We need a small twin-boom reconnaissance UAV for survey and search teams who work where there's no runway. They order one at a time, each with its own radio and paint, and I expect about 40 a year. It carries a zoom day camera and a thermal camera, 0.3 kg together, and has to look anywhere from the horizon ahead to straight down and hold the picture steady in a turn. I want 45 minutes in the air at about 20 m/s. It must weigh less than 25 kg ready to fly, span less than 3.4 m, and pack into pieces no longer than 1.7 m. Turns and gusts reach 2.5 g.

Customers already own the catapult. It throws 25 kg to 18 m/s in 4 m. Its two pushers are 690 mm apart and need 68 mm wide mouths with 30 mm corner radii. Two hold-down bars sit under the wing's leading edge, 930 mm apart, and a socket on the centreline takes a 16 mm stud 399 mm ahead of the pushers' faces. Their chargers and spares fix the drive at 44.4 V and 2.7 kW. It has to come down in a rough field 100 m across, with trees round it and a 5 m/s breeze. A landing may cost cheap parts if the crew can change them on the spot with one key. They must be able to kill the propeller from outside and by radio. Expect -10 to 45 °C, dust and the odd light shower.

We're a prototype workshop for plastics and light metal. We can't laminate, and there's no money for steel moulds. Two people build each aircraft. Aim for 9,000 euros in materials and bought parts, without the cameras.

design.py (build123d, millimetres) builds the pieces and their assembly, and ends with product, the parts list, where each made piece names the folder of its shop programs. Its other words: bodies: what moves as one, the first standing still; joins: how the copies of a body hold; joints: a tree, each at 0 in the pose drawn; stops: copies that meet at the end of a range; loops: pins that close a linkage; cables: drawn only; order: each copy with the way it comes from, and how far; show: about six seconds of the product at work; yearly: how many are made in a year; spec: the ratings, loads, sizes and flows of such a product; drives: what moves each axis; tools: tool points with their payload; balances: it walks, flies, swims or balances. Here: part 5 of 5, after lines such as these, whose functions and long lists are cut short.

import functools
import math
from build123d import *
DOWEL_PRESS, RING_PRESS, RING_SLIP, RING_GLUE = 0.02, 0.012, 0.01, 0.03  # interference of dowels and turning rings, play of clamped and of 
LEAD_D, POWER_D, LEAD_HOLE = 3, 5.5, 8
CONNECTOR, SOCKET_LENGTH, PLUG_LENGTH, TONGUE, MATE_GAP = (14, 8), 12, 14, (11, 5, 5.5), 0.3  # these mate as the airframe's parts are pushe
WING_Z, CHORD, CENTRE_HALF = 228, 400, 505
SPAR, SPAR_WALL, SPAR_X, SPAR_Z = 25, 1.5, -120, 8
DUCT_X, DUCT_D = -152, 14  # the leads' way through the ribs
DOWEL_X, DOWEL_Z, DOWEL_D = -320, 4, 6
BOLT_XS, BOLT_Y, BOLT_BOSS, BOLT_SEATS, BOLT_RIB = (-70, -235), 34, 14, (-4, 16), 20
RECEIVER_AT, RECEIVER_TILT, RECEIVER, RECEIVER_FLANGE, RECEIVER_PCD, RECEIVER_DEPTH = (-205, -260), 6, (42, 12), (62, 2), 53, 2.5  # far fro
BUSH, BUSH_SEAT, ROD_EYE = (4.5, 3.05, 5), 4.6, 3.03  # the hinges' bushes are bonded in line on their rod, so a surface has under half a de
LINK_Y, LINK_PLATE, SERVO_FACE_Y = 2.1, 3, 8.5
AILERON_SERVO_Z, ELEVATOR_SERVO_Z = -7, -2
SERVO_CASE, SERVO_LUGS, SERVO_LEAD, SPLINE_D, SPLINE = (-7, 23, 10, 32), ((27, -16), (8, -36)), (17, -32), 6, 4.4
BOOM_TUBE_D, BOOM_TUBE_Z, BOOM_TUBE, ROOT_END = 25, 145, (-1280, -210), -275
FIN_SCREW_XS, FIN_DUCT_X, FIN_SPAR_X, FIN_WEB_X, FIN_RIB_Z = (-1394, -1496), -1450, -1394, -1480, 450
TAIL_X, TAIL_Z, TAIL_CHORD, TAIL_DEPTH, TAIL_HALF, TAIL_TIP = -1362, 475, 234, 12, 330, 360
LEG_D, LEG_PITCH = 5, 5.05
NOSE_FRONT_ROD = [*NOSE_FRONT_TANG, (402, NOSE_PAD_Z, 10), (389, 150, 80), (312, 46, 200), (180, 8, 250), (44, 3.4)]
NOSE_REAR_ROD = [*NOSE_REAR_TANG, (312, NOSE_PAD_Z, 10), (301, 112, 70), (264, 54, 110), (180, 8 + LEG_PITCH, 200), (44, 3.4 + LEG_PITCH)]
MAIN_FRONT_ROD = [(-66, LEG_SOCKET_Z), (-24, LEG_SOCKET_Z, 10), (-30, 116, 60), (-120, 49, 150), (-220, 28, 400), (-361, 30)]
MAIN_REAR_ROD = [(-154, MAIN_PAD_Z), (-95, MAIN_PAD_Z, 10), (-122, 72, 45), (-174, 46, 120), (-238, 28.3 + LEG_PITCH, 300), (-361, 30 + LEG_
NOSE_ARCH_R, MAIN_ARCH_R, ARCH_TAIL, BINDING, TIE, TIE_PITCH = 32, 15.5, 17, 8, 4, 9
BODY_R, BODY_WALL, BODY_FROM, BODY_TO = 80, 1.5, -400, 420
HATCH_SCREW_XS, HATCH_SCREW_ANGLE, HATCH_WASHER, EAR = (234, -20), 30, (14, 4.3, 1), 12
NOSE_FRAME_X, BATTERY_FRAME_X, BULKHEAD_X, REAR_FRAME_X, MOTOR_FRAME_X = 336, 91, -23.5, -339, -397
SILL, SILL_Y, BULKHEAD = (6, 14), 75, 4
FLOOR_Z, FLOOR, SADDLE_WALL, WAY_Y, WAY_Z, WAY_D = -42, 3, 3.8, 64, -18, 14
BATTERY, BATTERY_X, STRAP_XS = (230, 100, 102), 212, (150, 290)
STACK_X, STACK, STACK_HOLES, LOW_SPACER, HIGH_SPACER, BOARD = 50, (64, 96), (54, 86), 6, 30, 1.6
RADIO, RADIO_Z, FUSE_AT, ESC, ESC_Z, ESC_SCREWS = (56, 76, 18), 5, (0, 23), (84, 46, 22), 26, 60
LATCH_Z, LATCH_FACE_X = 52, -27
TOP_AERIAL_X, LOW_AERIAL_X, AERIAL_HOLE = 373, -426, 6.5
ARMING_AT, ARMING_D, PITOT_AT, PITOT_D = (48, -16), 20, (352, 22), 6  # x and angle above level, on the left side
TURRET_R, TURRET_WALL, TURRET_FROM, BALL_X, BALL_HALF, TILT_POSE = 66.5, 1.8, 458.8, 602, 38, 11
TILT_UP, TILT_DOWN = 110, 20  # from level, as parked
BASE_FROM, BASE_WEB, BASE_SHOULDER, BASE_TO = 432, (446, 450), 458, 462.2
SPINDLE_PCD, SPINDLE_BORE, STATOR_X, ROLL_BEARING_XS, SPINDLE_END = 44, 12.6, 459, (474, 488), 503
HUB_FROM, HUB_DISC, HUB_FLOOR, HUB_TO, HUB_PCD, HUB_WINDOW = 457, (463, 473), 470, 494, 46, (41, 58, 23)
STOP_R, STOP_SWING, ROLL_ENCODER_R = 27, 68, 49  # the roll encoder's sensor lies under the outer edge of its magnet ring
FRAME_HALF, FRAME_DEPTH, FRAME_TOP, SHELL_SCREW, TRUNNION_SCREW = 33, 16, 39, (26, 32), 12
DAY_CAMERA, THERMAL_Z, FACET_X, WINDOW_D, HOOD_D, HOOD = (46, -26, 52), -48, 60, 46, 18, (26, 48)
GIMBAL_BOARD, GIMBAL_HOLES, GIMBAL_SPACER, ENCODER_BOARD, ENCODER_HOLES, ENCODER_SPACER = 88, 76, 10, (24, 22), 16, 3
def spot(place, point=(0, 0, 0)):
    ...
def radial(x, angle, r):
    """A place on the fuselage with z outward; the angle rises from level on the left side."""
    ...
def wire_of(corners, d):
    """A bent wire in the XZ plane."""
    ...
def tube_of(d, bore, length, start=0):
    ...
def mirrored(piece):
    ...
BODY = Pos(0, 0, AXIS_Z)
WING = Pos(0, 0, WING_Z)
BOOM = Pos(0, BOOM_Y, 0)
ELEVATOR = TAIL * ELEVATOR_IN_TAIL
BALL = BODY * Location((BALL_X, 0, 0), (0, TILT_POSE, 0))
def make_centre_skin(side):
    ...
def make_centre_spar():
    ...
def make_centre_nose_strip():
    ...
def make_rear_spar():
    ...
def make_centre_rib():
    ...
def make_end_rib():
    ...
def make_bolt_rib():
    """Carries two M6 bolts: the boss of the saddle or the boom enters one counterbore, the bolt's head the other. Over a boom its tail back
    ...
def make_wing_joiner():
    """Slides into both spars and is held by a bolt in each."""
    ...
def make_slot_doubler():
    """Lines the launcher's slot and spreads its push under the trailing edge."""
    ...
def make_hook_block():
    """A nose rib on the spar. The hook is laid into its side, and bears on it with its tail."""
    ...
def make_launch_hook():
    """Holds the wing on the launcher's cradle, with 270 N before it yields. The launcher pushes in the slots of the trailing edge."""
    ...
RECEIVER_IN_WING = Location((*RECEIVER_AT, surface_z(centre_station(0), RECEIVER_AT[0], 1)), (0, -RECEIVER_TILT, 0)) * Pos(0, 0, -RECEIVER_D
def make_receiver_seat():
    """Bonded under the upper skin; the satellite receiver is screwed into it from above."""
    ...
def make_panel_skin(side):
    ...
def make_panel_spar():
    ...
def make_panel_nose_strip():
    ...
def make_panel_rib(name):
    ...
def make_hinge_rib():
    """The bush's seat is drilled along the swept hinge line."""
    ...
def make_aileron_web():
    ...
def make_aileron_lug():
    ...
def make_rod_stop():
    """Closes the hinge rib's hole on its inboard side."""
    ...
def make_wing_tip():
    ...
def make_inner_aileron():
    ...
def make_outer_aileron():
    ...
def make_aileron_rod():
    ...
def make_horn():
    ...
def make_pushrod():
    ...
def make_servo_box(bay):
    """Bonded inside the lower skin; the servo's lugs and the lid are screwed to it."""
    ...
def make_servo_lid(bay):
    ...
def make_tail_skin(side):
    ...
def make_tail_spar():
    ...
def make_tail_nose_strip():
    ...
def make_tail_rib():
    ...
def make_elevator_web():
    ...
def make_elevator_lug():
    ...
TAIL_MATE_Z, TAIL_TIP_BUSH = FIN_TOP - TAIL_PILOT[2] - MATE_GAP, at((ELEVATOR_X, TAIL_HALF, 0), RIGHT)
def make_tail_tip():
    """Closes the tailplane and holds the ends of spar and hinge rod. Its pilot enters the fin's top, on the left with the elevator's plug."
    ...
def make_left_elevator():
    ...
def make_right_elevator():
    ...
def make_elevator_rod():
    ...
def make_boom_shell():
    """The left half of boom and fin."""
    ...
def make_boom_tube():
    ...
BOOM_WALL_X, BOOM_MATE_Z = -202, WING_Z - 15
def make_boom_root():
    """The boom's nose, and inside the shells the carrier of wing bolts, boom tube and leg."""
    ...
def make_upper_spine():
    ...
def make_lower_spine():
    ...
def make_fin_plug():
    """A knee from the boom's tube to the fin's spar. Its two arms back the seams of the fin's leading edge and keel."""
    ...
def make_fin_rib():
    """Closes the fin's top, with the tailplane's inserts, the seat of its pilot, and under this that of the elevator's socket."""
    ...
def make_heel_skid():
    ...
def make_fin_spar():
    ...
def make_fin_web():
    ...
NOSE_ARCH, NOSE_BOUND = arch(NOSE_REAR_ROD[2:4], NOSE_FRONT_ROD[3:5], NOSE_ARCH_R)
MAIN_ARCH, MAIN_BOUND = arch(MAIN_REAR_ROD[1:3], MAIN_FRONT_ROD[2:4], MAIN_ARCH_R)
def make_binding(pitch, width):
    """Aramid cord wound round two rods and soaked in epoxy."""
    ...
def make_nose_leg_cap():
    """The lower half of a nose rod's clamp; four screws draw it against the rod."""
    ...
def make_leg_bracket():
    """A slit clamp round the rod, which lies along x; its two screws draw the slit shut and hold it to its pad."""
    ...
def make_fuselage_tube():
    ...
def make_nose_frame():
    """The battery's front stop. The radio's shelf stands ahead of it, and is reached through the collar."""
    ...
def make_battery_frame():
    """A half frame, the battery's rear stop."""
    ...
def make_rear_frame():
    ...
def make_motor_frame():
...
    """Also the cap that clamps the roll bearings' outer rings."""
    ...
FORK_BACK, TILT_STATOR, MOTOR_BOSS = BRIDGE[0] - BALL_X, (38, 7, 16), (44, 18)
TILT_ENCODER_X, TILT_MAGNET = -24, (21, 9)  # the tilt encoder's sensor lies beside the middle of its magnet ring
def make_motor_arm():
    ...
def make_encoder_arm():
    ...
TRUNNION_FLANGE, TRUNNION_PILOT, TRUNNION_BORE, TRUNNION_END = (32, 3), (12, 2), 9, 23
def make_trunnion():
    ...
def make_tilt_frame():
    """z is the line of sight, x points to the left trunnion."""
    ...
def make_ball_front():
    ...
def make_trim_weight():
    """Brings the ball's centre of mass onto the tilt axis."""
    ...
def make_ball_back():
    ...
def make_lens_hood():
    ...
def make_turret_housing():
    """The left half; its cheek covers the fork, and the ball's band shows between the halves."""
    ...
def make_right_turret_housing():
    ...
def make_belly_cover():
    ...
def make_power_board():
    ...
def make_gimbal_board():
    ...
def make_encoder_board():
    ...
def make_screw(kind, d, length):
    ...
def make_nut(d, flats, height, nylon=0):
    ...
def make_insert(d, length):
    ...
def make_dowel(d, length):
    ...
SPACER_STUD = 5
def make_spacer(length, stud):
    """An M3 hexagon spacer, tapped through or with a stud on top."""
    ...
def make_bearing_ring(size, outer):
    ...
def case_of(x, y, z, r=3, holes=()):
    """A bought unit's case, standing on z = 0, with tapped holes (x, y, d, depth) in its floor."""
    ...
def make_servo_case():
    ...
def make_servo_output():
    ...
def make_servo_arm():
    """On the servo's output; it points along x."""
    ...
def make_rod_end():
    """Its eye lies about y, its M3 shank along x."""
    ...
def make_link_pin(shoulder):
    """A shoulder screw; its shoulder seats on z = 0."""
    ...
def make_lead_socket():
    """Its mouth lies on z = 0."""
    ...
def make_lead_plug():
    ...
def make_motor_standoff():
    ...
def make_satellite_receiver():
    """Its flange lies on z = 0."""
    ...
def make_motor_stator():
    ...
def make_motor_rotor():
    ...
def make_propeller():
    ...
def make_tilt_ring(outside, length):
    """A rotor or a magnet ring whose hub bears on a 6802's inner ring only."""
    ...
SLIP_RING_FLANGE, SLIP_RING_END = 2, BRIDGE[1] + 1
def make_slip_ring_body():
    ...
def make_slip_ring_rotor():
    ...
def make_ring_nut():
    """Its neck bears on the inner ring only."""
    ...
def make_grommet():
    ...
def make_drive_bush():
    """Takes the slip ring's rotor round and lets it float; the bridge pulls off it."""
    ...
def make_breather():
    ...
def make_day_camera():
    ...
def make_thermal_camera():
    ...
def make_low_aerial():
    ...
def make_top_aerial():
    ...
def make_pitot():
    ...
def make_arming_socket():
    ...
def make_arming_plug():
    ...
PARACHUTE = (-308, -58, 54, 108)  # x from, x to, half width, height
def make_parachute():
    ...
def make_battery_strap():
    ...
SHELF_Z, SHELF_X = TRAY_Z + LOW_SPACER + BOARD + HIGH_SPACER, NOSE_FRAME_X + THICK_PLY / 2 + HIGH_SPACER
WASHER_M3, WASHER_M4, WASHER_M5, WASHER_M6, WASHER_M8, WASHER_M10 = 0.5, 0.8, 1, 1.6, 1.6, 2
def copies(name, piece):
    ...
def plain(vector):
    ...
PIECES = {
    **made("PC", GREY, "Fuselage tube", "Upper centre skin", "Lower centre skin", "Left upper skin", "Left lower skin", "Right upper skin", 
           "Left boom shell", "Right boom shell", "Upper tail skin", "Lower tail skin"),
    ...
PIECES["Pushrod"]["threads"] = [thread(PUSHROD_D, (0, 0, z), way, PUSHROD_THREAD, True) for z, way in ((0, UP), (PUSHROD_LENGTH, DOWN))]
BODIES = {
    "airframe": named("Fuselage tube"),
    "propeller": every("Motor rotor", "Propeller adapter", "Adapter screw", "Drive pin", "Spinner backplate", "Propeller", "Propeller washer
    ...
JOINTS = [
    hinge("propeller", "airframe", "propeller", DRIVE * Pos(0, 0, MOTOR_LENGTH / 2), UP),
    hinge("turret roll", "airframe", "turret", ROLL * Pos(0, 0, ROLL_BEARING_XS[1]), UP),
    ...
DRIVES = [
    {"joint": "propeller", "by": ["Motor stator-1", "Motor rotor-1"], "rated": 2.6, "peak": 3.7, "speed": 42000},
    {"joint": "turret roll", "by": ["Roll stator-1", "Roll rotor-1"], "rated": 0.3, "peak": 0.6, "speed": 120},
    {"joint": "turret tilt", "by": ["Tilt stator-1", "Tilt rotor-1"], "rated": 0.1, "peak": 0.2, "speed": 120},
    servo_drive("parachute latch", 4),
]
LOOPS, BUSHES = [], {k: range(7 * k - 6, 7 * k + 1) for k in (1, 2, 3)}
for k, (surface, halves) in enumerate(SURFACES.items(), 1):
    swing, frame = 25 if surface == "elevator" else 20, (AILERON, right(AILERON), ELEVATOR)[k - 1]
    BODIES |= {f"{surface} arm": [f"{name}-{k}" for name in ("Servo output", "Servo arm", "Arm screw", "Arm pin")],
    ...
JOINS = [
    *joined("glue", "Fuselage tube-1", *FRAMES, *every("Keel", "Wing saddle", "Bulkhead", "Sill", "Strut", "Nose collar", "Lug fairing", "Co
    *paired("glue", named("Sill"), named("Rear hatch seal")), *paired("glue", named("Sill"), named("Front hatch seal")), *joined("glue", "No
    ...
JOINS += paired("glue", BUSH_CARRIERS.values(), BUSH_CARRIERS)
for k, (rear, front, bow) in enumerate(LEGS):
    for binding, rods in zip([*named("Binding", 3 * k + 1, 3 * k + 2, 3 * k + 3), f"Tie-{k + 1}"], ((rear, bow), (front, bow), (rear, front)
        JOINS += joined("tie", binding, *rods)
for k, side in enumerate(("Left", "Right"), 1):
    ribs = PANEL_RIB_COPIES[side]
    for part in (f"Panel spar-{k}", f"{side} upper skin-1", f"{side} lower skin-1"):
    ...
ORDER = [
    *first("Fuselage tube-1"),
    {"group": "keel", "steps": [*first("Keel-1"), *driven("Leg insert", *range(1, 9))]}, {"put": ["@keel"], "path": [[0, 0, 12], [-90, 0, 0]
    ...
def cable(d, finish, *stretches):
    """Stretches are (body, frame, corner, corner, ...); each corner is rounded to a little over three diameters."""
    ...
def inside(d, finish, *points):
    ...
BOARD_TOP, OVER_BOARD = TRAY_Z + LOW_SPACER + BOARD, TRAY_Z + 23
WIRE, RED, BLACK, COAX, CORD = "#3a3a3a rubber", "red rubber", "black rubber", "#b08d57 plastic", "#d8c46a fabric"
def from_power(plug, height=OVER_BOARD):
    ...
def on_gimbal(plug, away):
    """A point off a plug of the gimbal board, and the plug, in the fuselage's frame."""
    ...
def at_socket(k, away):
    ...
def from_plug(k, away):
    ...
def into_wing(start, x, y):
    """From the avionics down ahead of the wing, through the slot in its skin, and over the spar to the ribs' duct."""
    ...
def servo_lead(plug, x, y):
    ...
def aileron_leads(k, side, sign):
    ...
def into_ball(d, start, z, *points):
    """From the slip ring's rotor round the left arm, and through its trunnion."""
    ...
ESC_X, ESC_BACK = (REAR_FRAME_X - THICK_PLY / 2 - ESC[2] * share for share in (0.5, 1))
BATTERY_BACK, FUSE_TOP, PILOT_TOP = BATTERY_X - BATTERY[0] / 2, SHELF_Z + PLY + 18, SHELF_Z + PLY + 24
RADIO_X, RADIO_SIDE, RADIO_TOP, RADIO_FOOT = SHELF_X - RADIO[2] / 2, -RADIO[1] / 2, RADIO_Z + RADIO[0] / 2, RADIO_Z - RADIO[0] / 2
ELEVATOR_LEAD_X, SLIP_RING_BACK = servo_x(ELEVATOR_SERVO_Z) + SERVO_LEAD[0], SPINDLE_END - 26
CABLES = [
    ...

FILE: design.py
    # backup battery, and its switch in the arming socket
    *[inside(1.6, colour, *[(x + 1.25 * n, y, z) for x, y, z in from_power("backup", OVER_BOARD + n)], (10, 28, OVER_BOARD + n), (6, 10, n - 14), (BULKHEAD_X + BULKHEAD / 2 + 14, 10, n - 14))
      for n, colour in ((-1, RED), (1, BLACK))],
    inside(2.5, WIRE, *from_power("backup switch", -13), tuple(spot(radial(*ARMING_AT, BODY_R - 16)))),
    # autopilot to power board, speed controller, radio, airspeed sensor and satellite receiver
    inside(2.5, WIRE, *from_power("autopilot", -30), (85.5, -12, -19), (85.5, -12, 27), (68, -12, 27), (68, -12, PILOT_TOP)),
    inside(2, WIRE, (22, -30, 6), (4, -30, 6), (4, -67, -12), (ESC_X, -67, -12), (ESC_X, -60, ESC_Z), (ESC_X, -ESC[0] / 2, ESC_Z)),
    inside(2, WIRE, (68, -39, 6), (68, -62, 6), (68, -63, -13.5), (RADIO_X - 3, -63, -13.5), (RADIO_X - 3, -54, 12), (RADIO_X - 3, RADIO_SIDE, 12)),
    inside(2, WIRE, (74, -39, 6), (74, -59.5, 6), (74, -59.5, -16.5), (SHELF_X + 9, -59.5, -16.5), (SHELF_X + 9, -20, 19), (SHELF_X + 9, 13, 19)),
    cable(2, WIRE, *into_wing([(22, -25, 6), (3, -25, 6), (3, -25, -32)], DUCT_X + 3, -9), ("airframe", WING, (DUCT_X + 3, -205, SPAR_Z)), ("airframe", WING * RECEIVER_IN_WING, (48, 0, -9.5), (RECEIVER[0] / 2, 0, -9.5))),
    inside(4, "clear", *[tuple(spot(radial(*PITOT_AT, BODY_R - depth))) for depth in (6, 21)], (SHELF_X + 9, 55, 19), (SHELF_X + 9, 31, 19)),
    # servos: latch, ailerons, elevator
    inside(2, WIRE, *from_power("latch", OVER_BOARD + 4), (13, 0, OVER_BOARD + 4), (13, 0, LATCH_Z - SERVO_LEAD[0]), (LATCH_FACE_X - SERVO_LEAD[1], 0, LATCH_Z - SERVO_LEAD[0])),
    *aileron_leads(1, "left", 1), *aileron_leads(2, "right", -1),
    cable(LEAD_D, WIRE, *servo_lead("tail", DUCT_X, 9), at_socket(3, SPAR_Z + WING_Z - BOOM_MATE_Z - SOCKET_LENGTH)),
    cable(LEAD_D, WIRE, from_plug(3, 10), ("airframe", BOOM, (DUCT_X, 0, BOOM_TUBE_Z), (FIN_DUCT_X, 0, BOOM_TUBE_Z)), at_socket(4, 10)),
    cable(LEAD_D, WIRE, from_plug(4, TAIL_Z + ELEVATOR_SERVO_Z - TAIL_MATE_Z - MATE_GAP - PLUG_LENGTH), ("airframe", ELEVATOR, (ELEVATOR_LEAD_X, SERVO_FACE_Y - SERVO_LEAD[1], ELEVATOR_SERVO_Z))),
    # radio: supply, two aerials, video
    inside(LEAD_D, WIRE, *from_power("radio"), (37, -67, -15.5), (RADIO_X + 3, -67, -15.5), (RADIO_X + 3, -54, -4), (RADIO_X + 3, RADIO_SIDE, -4)),
    inside(2.5, COAX, (RADIO_X, 0, RADIO_TOP), (RADIO_X, 0, 45), (TOP_AERIAL_X, 0, 60), (TOP_AERIAL_X, 0, BODY_R - 7)),
    inside(2.5, COAX, (RADIO_X, -20, RADIO_FOOT), (RADIO_X, -20, -38), (RADIO_X, -62, -33), (RADIO_X - 12, -67, -20.5), (-360, -67, -20.5), (-385, -12, -44), (LOW_AERIAL_X, 0, -46), (LOW_AERIAL_X, 0, LOW_AERIAL_Z + 10)),
    inside(2, WIRE, (RADIO_X, 22, RADIO_TOP), (RADIO_X, 22, 44), (405, 22, 44), *on_gimbal("video", 18)),
    # gimbal board: supply, slip ring, roll motor and roll encoder, all on its aft side
    inside(4, WIRE, *from_power("turret", OVER_BOARD + 3), (80, -61.5, -21), (410, -61.5, -21), *on_gimbal("supply", 26)),
    *[inside(3.5, WIRE, (SLIP_RING_BACK, y, 0), (414, y, 0), *on_gimbal(plug, 22)) for plug, y in (("slip ring", -2), ("cameras", 2))],
    inside(2.5, WIRE, (STATOR_X, 28.6, 0), (455, 28.6, 0), (449, 34, 0), (416, 34, 0), *on_gimbal("roll motor", 20)),
    inside(LEAD_D, WIRE, (BASE_WEB[1] + ENCODER_SPACER + BOARD + 1, ENCODER_BOARD[1] / 2, ROLL_ENCODER_R + 6), (BASE_WEB[1] + ENCODER_SPACER + BOARD + 1, 21.5, 49), (416, 21.5, 49), *on_gimbal("roll encoder", 20)),
    # beyond the slip ring: tilt motor, tilt encoder, day camera, thermal camera, inertial sensor
    cable(2, WIRE, ("turret", BODY, (SLIP_RING_END, -1.8, 0), (519, -1.8, 0), (523, -52, 0), (BALL_X - TILT_STATOR[0] / 2, -52, 0))),
    cable(2, WIRE, ("turret", BODY, (SLIP_RING_END, -0.6, 1.8), (519, -0.6, 5), (521, 50, 6), (BALL_X + TILT_ENCODER_X - 12, 50, 6))),
    into_ball(2.4, (1.6, 0), 0, (-44, 26.5, 0), (-44, 5, 0), (DAY_CAMERA[1], 5, 0)),
    into_ball(2, (0, -1.8), -2.2, (-35, 26.5, -2.2), (-35, 8, -22), (-28, 0, THERMAL_Z), (FRAME_DEPTH / 2, 0, THERMAL_Z)),
    into_ball(2, (1, 1.8), 2.2, (-35, 26.5, 2.2), (-31, 19, 25.5), (-17, 19, 25.5), (-17, 9, 25.5)),
    # the parachute's bridle, and the lid's lanyard
    *[inside(4, CORD, *[(x + aft * u, side * y, z) for u, y, z in ((BEAM / 2 + 2, *BRIDLE_EYE), (-BEAM, *BRIDLE_EYE), (-BEAM - 30, PARACHUTE[2], -18))])
      for x, aft in zip(BOLT_XS, (1, -1)) for side in (1, -1)],
    cable(2, CORD, ("lid", BODY * Pos(*LANYARD_EYE), (0, 0, 0), (0, 12, 0)), ("airframe", BODY, (-120, 12, 76), (-120, -12, 76), (-250, -12, 76), (-262, -12, FLOOR_Z + BEAM_RISE + PARACHUTE[3]))),
]

if __name__ == "__main__":
    assembly = Compound(children=[
        *copies("Fuselage tube", make_fuselage_tube()),  # Fuselage tube
        *copies("Keel", make_keel()),  # Keel
        *copies("Nose frame", make_nose_frame()),  # Nose frame
        *copies("Hatch frame", make_hatch_frame()),  # Hatch frame
        *copies("Battery frame", make_battery_frame()),  # Battery frame
        *copies("Wing saddle", make_wing_saddle()),  # Wing saddle
        *copies("Bulkhead", make_bulkhead()),  # Bulkhead
        *copies("Rear frame", make_rear_frame()),  # Rear frame
        *copies("Motor frame", make_motor_frame()),  # Motor frame
        *copies("Sill", make_sill()),  # Sill
        *copies("Strut", make_strut()),  # Strut
        *copies("Tray", make_tray()),  # Tray
        *copies("Shelf", make_shelf()),  # Shelf
        *copies("Nose collar", make_nose_collar()),  # Nose collar
        *copies("Air scoop", make_air_scoop()),  # Air scoop
        *copies("Cooling scoop", make_cooling_scoop()),  # Cooling scoop
        *copies("Lock tab", make_lock_tab()),  # Lock tab
        *copies("Collar screw", make_screw("button", 4, 10)),  # Collar screw
        *copies("Lug fairing", make_lug_fairing()),  # Lug fairing
        *copies("Launch lug", make_launch_lug()),  # Launch lug
        *copies("Lug washer", tube_of(16, 8.4, WASHER_M8)),  # Lug washer
        *copies("Lug nut", make_nut(8, 13, 6.8)),  # Lug nut
        *copies("Rear hatch seal", make_hatch_seal("rear")),  # Rear hatch seal
        *copies("Front hatch seal", make_hatch_seal("front")),  # Front hatch seal
        *copies("Hatch arch seal", make_hatch_arch_seal()),  # Hatch arch seal
        *copies("Hatch", make_hatch()),  # Hatch
        *copies("Hatch insert", make_insert(4, 8)),  # Hatch insert
        *copies("Hatch washer", tube_of(*HATCH_WASHER)),  # Hatch washer
        *copies("Hatch screw", make_screw("button", 4, 10)),  # Hatch screw
        *copies("Parachute lid", make_parachute_lid()),  # Parachute lid
        *copies("Lid pin", make_lid_pin()),  # Lid pin
        *copies("Parachute", make_parachute()),  # Parachute
        *copies("Battery", case_of(*BATTERY, 6)),  # Battery
        *copies("Battery strap", make_battery_strap()),  # Battery strap
        *copies("Backup battery", case_of(34, 50, 14)),  # Backup battery
        *copies("Power board", make_power_board()),  # Power board
        *copies("Damping pad", make_damping_pad()),  # Damping pad
        *copies("Autopilot", case_of(56, 42, 20)),  # Autopilot
        *copies("Fuse module", case_of(58, 26, 18, holes=[(side * FUSE_SCREWS / 2, 0, 3, 7) for side in (1, -1)])),  # Fuse module
        *copies("Radio", case_of(*RADIO, holes=[(x, y, 3, 7) for x, y in SHELF_SCREWS])),  # Radio
        *copies("Radio screw", make_screw("button", 3, 8)),  # Radio screw
        *copies("Satellite receiver", make_satellite_receiver()),  # Satellite receiver
        *copies("Receiver seat", make_receiver_seat()),  # Receiver seat
        *copies("Receiver screw", make_screw("tapping", 2.2, 6.5)),  # Receiver screw
        *copies("Airspeed sensor", case_of(24, 18, 12)),  # Airspeed sensor
        *copies("Speed controller", case_of(*ESC, holes=[(side * ESC_SCREWS / 2, 0, 3, 8) for side in (1, -1)])),  # Speed controller
        *copies("Controller screw", make_screw("cap", 3, 12)),  # Controller screw
        *copies("Low spacer", make_spacer(LOW_SPACER, SPACER_STUD + 1)),  # Low spacer
        *copies("High spacer", make_spacer(HIGH_SPACER, 0)),  # High spacer
        *copies("Tray washer", tube_of(7, 3.2, WASHER_M3)),  # Tray washer
        *copies("Tray screw", make_screw("button", 3, 8)),  # Tray screw
        *copies("Frame washer", tube_of(7, 3.2, WASHER_M3)),  # Frame washer
        *copies("Frame screw", make_screw("button", 3, 12)),  # Frame screw
        *copies("Shelf screw", make_screw("button", 3, 8)),  # Shelf screw
        *copies("Fuse screw", make_screw("button", 3, 8)),  # Fuse screw
        *copies("Arming socket", make_arming_socket()),  # Arming socket
        *copies("Arming plug", make_arming_plug()),  # Arming plug
        *copies("Pitot", make_pitot()),  # Pitot
        *copies("Top aerial", make_top_aerial()),  # Top aerial
        *copies("Low aerial", make_low_aerial()),  # Low aerial
        *copies("Tail cone", make_tail_cone()),  # Tail cone
        *copies("Cone insert", make_insert(4, 8)),  # Cone insert
        *copies("Cone washer", tube_of(9, 4.3, WASHER_M4)),  # Cone washer
        *copies("Cone screw", make_screw("cap", 4, 16)),  # Cone screw
        *copies("Motor plate", make_motor_plate()),  # Motor plate
        *copies("Motor standoff", make_motor_standoff()),  # Motor standoff
        *copies("Standoff washer", tube_of(10, 5.3, WASHER_M5)),  # Standoff washer
        *copies("Standoff screw", make_screw("cap", 5, 16)),  # Standoff screw
        *copies("Plate screw", make_screw("button", 5, 12)),  # Plate screw
        *copies("Motor stator", make_motor_stator()),  # Motor stator
        *copies("Motor rotor", make_motor_rotor()),  # Motor rotor
        *copies("Motor screw", make_screw("button", 4, 10)),  # Motor screw
        *copies("Propeller adapter", make_propeller_adapter()),  # Propeller adapter
        *copies("Adapter screw", make_screw("cap", 3, 10)),  # Adapter screw
        *copies("Drive pin", make_dowel(3, 16)),  # Drive pin
        *copies("Spinner backplate", make_spinner_backplate()),  # Spinner backplate
        *copies("Propeller", make_propeller()),  # Propeller
        *copies("Propeller washer", tube_of(20, 10.5, WASHER_M10)),  # Propeller washer
        *copies("Propeller nut", make_nut(10, 16, 8.4, nylon=3)),  # Propeller nut
        *copies("Spinner", make_spinner()),  # Spinner
        *copies("Spinner screw", make_screw("cap", 4, 30)),  # Spinner screw
        *copies("Upper centre skin", make_centre_skin(1)),  # Upper centre skin
        *copies("Lower centre skin", make_centre_skin(-1)),  # Lower centre skin
        *copies("Centre spar", make_centre_spar()),  # Centre spar
        *copies("Rear spar", make_rear_spar()),  # Rear spar
        *copies("Centre nose strip", make_centre_nose_strip()),  # Centre nose strip
        *copies("Bolt rib", make_bolt_rib()),  # Bolt rib
        *copies("Centre rib", make_centre_rib()),  # Centre rib
        *copies("End rib", make_end_rib()),  # End rib
        *copies("Slot doubler", make_slot_doubler()),  # Slot doubler
        *copies("Hook block", make_hook_block()),  # Hook block
        *copies("Launch hook", make_launch_hook()),  # Launch hook
        *copies("Wing joiner", make_wing_joiner()),  # Wing joiner
        *copies("Joiner bolt", make_screw("cap", 5, 16)),  # Joiner bolt
        *copies("Wing insert", make_insert(6, 12)),  # Wing insert
        *copies("Wing washer", tube_of(12, 6.4, WASHER_M6)),  # Wing washer
        *copies("Wing bolt", make_screw("cap", 6, 35)),  # Wing bolt
        *copies("Lead socket", make_lead_socket()),  # Lead socket
        *copies("Lead plug", make_lead_plug()),  # Lead plug
        *copies("Left upper skin", make_panel_skin(1)),  # Left upper skin
        *copies("Left lower skin", make_panel_skin(-1)),  # Left lower skin
        *copies("Right upper skin", mirrored(make_panel_skin(1))),  # Right upper skin
        *copies("Right lower skin", mirrored(make_panel_skin(-1))),  # Right lower skin
        *copies("Panel spar", make_panel_spar()),  # Panel spar
        *copies("Panel nose strip", make_panel_nose_strip()),  # Panel nose strip
        *copies("Root rib", make_panel_rib("root")),  # Root rib
        *copies("Left hinge rib", make_hinge_rib()),  # Left hinge rib
        *copies("Right hinge rib", mirrored(make_hinge_rib())),  # Right hinge rib
        *copies("Middle rib", make_panel_rib("middle")),  # Middle rib
        *copies("Outer rib", make_panel_rib("outer")),  # Outer rib
        *copies("Panel dowel", make_dowel(DOWEL_D, 30)),  # Panel dowel
        *copies("Aileron web", make_aileron_web()),  # Aileron web
        *copies("Aileron lug", make_aileron_lug()),  # Aileron lug
        *copies("Aileron rod", make_aileron_rod()),  # Aileron rod
        *copies("Hinge bush", tube_of(*BUSH, -BUSH[2])),  # Hinge bush
        *copies("Rod stop", make_rod_stop()),  # Rod stop
        *copies("Rod screw", make_screw("tapping", 2.2, 9.5)),  # Rod screw
        *copies("Left wing tip", make_wing_tip()),  # Left wing tip
        *copies("Right wing tip", mirrored(make_wing_tip())),  # Right wing tip
        *copies("Left inner aileron", make_inner_aileron()),  # Left inner aileron
        *copies("Left outer aileron", make_outer_aileron()),  # Left outer aileron
        *copies("Right inner aileron", mirrored(make_inner_aileron())),  # Right inner aileron
        *copies("Right outer aileron", mirrored(make_outer_aileron())),  # Right outer aileron
        *copies("Left servo box", make_servo_box("aileron")),  # Left servo box
        *copies("Left servo lid", make_servo_lid("aileron")),  # Left servo lid
        *copies("Right servo box", mirrored(make_servo_box("aileron"))),  # Right servo box
        *copies("Right servo lid", mirrored(make_servo_lid("aileron"))),  # Right servo lid
        *copies("Lid screw", make_screw("tapping", 2.2, 6.5)),  # Lid screw
        *copies("Servo case", make_servo_case()),  # Servo case
        *copies("Servo output", make_servo_output()),  # Servo output
        *copies("Servo screw", make_screw("tapping", 2.2, 6.5)),  # Servo screw
        *copies("Servo arm", make_servo_arm()),  # Servo arm
        *copies("Arm screw", make_screw("button", 2.5, 6)),  # Arm screw
        *copies("Arm pin", make_link_pin(2 * LINK_Y)),  # Arm pin
        *copies("Horn pin", make_link_pin(2 * LINK_Y)),  # Horn pin
        *copies("Latch pin", make_link_pin(LATCH_PIN)),  # Latch pin
        *copies("Horn", make_horn()),  # Horn
        *copies("Lock nut", make_nut(3, 5.5, 2.4)),  # Lock nut
        *copies("Rod end", make_rod_end()),  # Rod end
        *copies("Pushrod", make_pushrod()),  # Pushrod
        *copies("Left boom shell", make_boom_shell()),  # Left boom shell
        *copies("Right boom shell", mirrored(make_boom_shell())),  # Right boom shell
        *copies("Boom root", make_boom_root()),  # Boom root
        *copies("Boom tube", make_boom_tube()),  # Boom tube
        *copies("Upper spine", make_upper_spine()),  # Upper spine
        *copies("Lower spine", make_lower_spine()),  # Lower spine

        *copies("Fin plug", make_fin_plug()),  # Fin plug
        *copies("Fin spar", make_fin_spar()),  # Fin spar
        *copies("Fin web", make_fin_web()),  # Fin web
        *copies("Fin rib", make_fin_rib()),  # Fin rib
        *copies("Heel skid", make_heel_skid()),  # Heel skid
        *copies("Fin insert", make_insert(4, 8)),  # Fin insert
        *copies("Upper tail skin", make_tail_skin(1)),  # Upper tail skin
        *copies("Lower tail skin", make_tail_skin(-1)),  # Lower tail skin
        *copies("Tail spar", make_tail_spar()),  # Tail spar
        *copies("Tail nose strip", make_tail_nose_strip()),  # Tail nose strip
        *copies("Tail rib", make_tail_rib()),  # Tail rib
        *copies("Left tail tip", make_tail_tip()),  # Left tail tip
        *copies("Right tail tip", mirrored(make_tail_tip())),  # Right tail tip
        *copies("Tail screw", make_screw("cap", 4, 20)),  # Tail screw
        *copies("Elevator web", make_elevator_web()),  # Elevator web
        *copies("Elevator lug", make_elevator_lug()),  # Elevator lug
        *copies("Elevator rod", make_elevator_rod()),  # Elevator rod
        *copies("Left elevator", make_left_elevator()),  # Left elevator
        *copies("Right elevator", make_right_elevator()),  # Right elevator
        *copies("Tail servo box", make_servo_box("elevator")),  # Tail servo box
        *copies("Tail servo lid", make_servo_lid("elevator")),  # Tail servo lid
        *copies("Nose front rod", wire_of(NOSE_FRONT_ROD, LEG_D)),  # Nose front rod
        *copies("Nose rear rod", wire_of(NOSE_REAR_ROD, LEG_D)),  # Nose rear rod
        *copies("Nose arch", wire_of(NOSE_ARCH, LEG_D)),  # Nose arch
        *copies("Main front rod", wire_of(MAIN_FRONT_ROD, LEG_D)),  # Main front rod
        *copies("Main rear rod", wire_of(MAIN_REAR_ROD, LEG_D)),  # Main rear rod
        *copies("Main arch", wire_of(MAIN_ARCH, LEG_D)),  # Main arch
        *copies("Binding", make_binding(LEG_PITCH, BINDING)),  # Binding
        *copies("Tie", make_binding(TIE_PITCH, TIE)),  # Tie
        *copies("Nose leg cap", make_nose_leg_cap()),  # Nose leg cap
        *copies("Leg bracket", make_leg_bracket()),  # Leg bracket
        *copies("Leg insert", make_insert(4, 8)),  # Leg insert
        *copies("Leg screw", make_screw("cap", 4, 16)),  # Leg screw
        *copies("Turret base", make_turret_base()),  # Turret base
        *copies("Roll spindle", make_roll_spindle()),  # Roll spindle
        *copies("Spindle screw", make_screw("cap", 3, 10)),  # Spindle screw
        *copies("Roll stator", tube_of(60, STATOR_BORE, 10)),  # Roll stator
        *copies("Roll rotor", tube_of(CUP[0] - RING_GLUE, 61, 12)),  # Roll rotor
        *copies("Roll hub", make_roll_hub()),  # Roll hub
        *copies("Roll magnet ring", tube_of(81, CUP[1] + RING_GLUE, HUB_DISC[0] - HUB_FROM)),  # Roll magnet ring
        *copies("Roll bearing inner", make_bearing_ring(BEARING_6805, False)),  # Roll bearing inner
        *copies("Roll bearing outer", make_bearing_ring(BEARING_6805, True)),  # Roll bearing outer
        *copies("Outer spacer", make_bearing_spacer("outer")),  # Outer spacer
        *copies("Inner spacer", make_bearing_spacer("inner")),  # Inner spacer
        *copies("Grommet", make_grommet()),  # Grommet
        *copies("Ring nut", make_ring_nut()),  # Ring nut
        *copies("Slip ring body", make_slip_ring_body()),  # Slip ring body
        *copies("Slip ring rotor", make_slip_ring_rotor()),  # Slip ring rotor
        *copies("Slip ring screw", make_screw("cap", 2, 6)),  # Slip ring screw
        *copies("Drive bush", make_drive_bush()),  # Drive bush
        *copies("Gimbal board", make_gimbal_board()),  # Gimbal board
        *copies("Gimbal spacer", make_spacer(GIMBAL_SPACER, SPACER_STUD)),  # Gimbal spacer
        *copies("Gimbal screw", make_screw("button", 3, 8)),  # Gimbal screw
        *copies("Encoder board", make_encoder_board()),  # Encoder board
        *copies("Encoder spacer", tube_of(4, 2.2, ENCODER_SPACER)),  # Encoder spacer
        *copies("Encoder screw", make_screw("cap", 2, 8)),  # Encoder screw
        *copies("Fork bridge", make_fork_bridge()),  # Fork bridge
        *copies("Bridge screw", make_screw("cap", 3, 12)),  # Bridge screw
        *copies("Motor arm", make_motor_arm()),  # Motor arm
        *copies("Encoder arm", make_encoder_arm()),  # Encoder arm
        *copies("Fork dowel", make_dowel(3, 12)),  # Fork dowel
        *copies("Fork screw", make_screw("cap", 3, 12)),  # Fork screw
        *copies("Tilt bearing inner", make_bearing_ring(BEARING_6802, False)),  # Tilt bearing inner
        *copies("Tilt bearing outer", make_bearing_ring(BEARING_6802, True)),  # Tilt bearing outer
        *copies("Tilt stator", tube_of(TILT_STATOR[0], 23.6, 9)),  # Tilt stator
        *copies("Tilt rotor", make_tilt_ring(23, 10)),  # Tilt rotor
        *copies("Tilt magnet ring", make_tilt_ring(*TILT_MAGNET)),  # Tilt magnet ring
        *copies("Left turret housing", make_turret_housing()),  # Left turret housing
        *copies("Right turret housing", make_right_turret_housing()),  # Right turret housing
        *copies("Breather", make_breather()),  # Breather
        *copies("Housing screw", make_screw("button", 3, 8)),  # Housing screw
        *copies("Cheek screw", make_screw("button", 3, 8)),  # Cheek screw
        *copies("Belly cover", make_belly_cover()),  # Belly cover
        *copies("Belly screw", make_screw("tapping", 2.2, 9.5)),  # Belly screw
        *copies("Tilt frame", make_tilt_frame()),  # Tilt frame
        *copies("Trunnion", make_trunnion()),  # Trunnion
        *copies("Cable sleeve", tube_of(TRUNNION_BORE - 0.05, TRUNNION_BORE - 2, TRUNNION_END + TRUNNION_PILOT[1] + 1, -TRUNNION_PILOT[1])),  # Cable sleeve
        *copies("Trunnion screw", make_screw("button", 3, 8)),  # Trunnion screw
        *copies("Day camera", make_day_camera()),  # Day camera
        *copies("Camera screw", make_screw("cap", 3, 20)),  # Camera screw
        *copies("Thermal camera", make_thermal_camera()),  # Thermal camera
        *copies("Thermal screw", make_screw("cap", 2, 20)),  # Thermal screw
        *copies("Inertial sensor", case_of(14, 18, 4, 1)),  # Inertial sensor
        *copies("Ball front", make_ball_front()),  # Ball front
        *copies("Ball back", make_ball_back()),  # Ball back
        *copies("Trim weight", make_trim_weight()),  # Trim weight
        *copies("Ball screw", make_screw("cap", 3, 12)),  # Ball screw
        *copies("Day window", tube_of(WINDOW_D, 0, 2)),  # Day window
        *copies("Lens hood", make_lens_hood()),  # Lens hood
        *copies("Thermal window", tube_of(16, 0, 1.5)),  # Thermal window
        *copies("Stop pin", make_dowel(3, 14)),  # Stop pin
    ])


product = {
    "name": "Twin-boom reconnaissance UAV",
    "yearly": 40,
    "pieces": PIECES,
    "bodies": BODIES,
    "joins": JOINS,
    "joints": JOINTS,
    "loops": LOOPS,
    "drives": DRIVES,
    "stops": [{"joint": "parachute lid", "at": 0, "between": ["Parachute lid-1", "Fuselage tube-1"]}],
    "tools": [{"on": "Day camera-1", "at": plain(BALL.position), "payload_kg": 0.3}],
    "balances": True,
    # 44.4 V, 61 A: both poles of the battery to the power module (80 A fuse), plus on by the arming plug, both to the speed controller (5.5 mm leads, 10 AWG);
    #   three 4 mm phase leads and a Hall sensor lead to the motor. The module's sensor lead gives the autopilot the battery's voltage and current.
    #   The battery's socket and the arming socket each close a leading contact first, which charges the capacitors behind it through 5.6 ohms.
    #   Pulling the arming plug cuts the motor. In flight the stop command comes by radio: the autopilot brakes the propeller, parks it level, and opens the parachute latch.
    # 44.4 V, 3.6 A at most: the module's fused tap, plus and minus, to the power board, which makes four rails of 5 A.
    # 8.2 V, 5 A: the two aileron servos, 2.5 A each at stall. 8.2 V, 5 A: elevator servo and latch servo. Each servo has a fuse and a lead of its own, with the autopilot's
    #   signal. The leads part at plugs in the panel joints, the left boom's root and the left fin's top.
    # 12 V, 4.7 A at most: radio 0.7 A (coaxial leads to both aerials, data lead to the autopilot, video from the gimbal board), gimbal board 3.9 A (commands from the autopilot),
    #   each fused. The gimbal board drives the roll motor (2 A) and reads the roll encoder directly. Tilt motor (1.5 A), tilt encoder, inertial sensor
    # and both cameras have their own ways of the slip ring, 20 of 24.
    #   The roll encoder's reading repeats 14 times a turn: at power-up the inertial sensor, set against the autopilot's attitude, tells which pole pair it is on.
    # 5 V, 1 A: autopilot, and from it the speed controller's signal, the satellite receiver and the airspeed sensor with its hose to the pitot probe.
    # 7.4 V, 3.3 A: the backup battery works only autopilot and latch, through diodes, if the flight battery fails. The latch's diode is a MOSFET switched as one. The backup battery floats at 8.0 V on the ailerons' rail, through a diode
    #   and 15 ohms; the autopilot reads its voltage, and the arming plug's second pole switches it off.
    "cables": CABLES,
    "order": ORDER,
    "show": [
        {"move": {"propeller": 720, "turret roll": 180, "turret tilt": 50, "left aileron": 20, "right aileron": -20}, "seconds": 1.6, "steady": True},
        {"move": {"propeller": 1440, "turret roll": 240, "turret tilt": TILT_POSE + 90, "left aileron": -20, "right aileron": 20}, "seconds": 1.1, "steady": True},
        {"move": {"propeller": 2160, "turret roll": 120, "turret tilt": TILT_POSE + TILT_UP, "left aileron": 0, "right aileron": 0, "elevator": 25}, "seconds": 1.2, "steady": True},
        {"move": {"propeller": 2880, "turret roll": 0, "turret tilt": 0, "elevator": -25}, "seconds": 1.3, "steady": True},
        {"move": {"propeller": 3240, "elevator": 0}, "seconds": 0.8, "steady": True},
    ],
    "spec": {"size": [2260, 3050, None], "grams": 21500, "volts": 44.4, "watts": 2700},
}
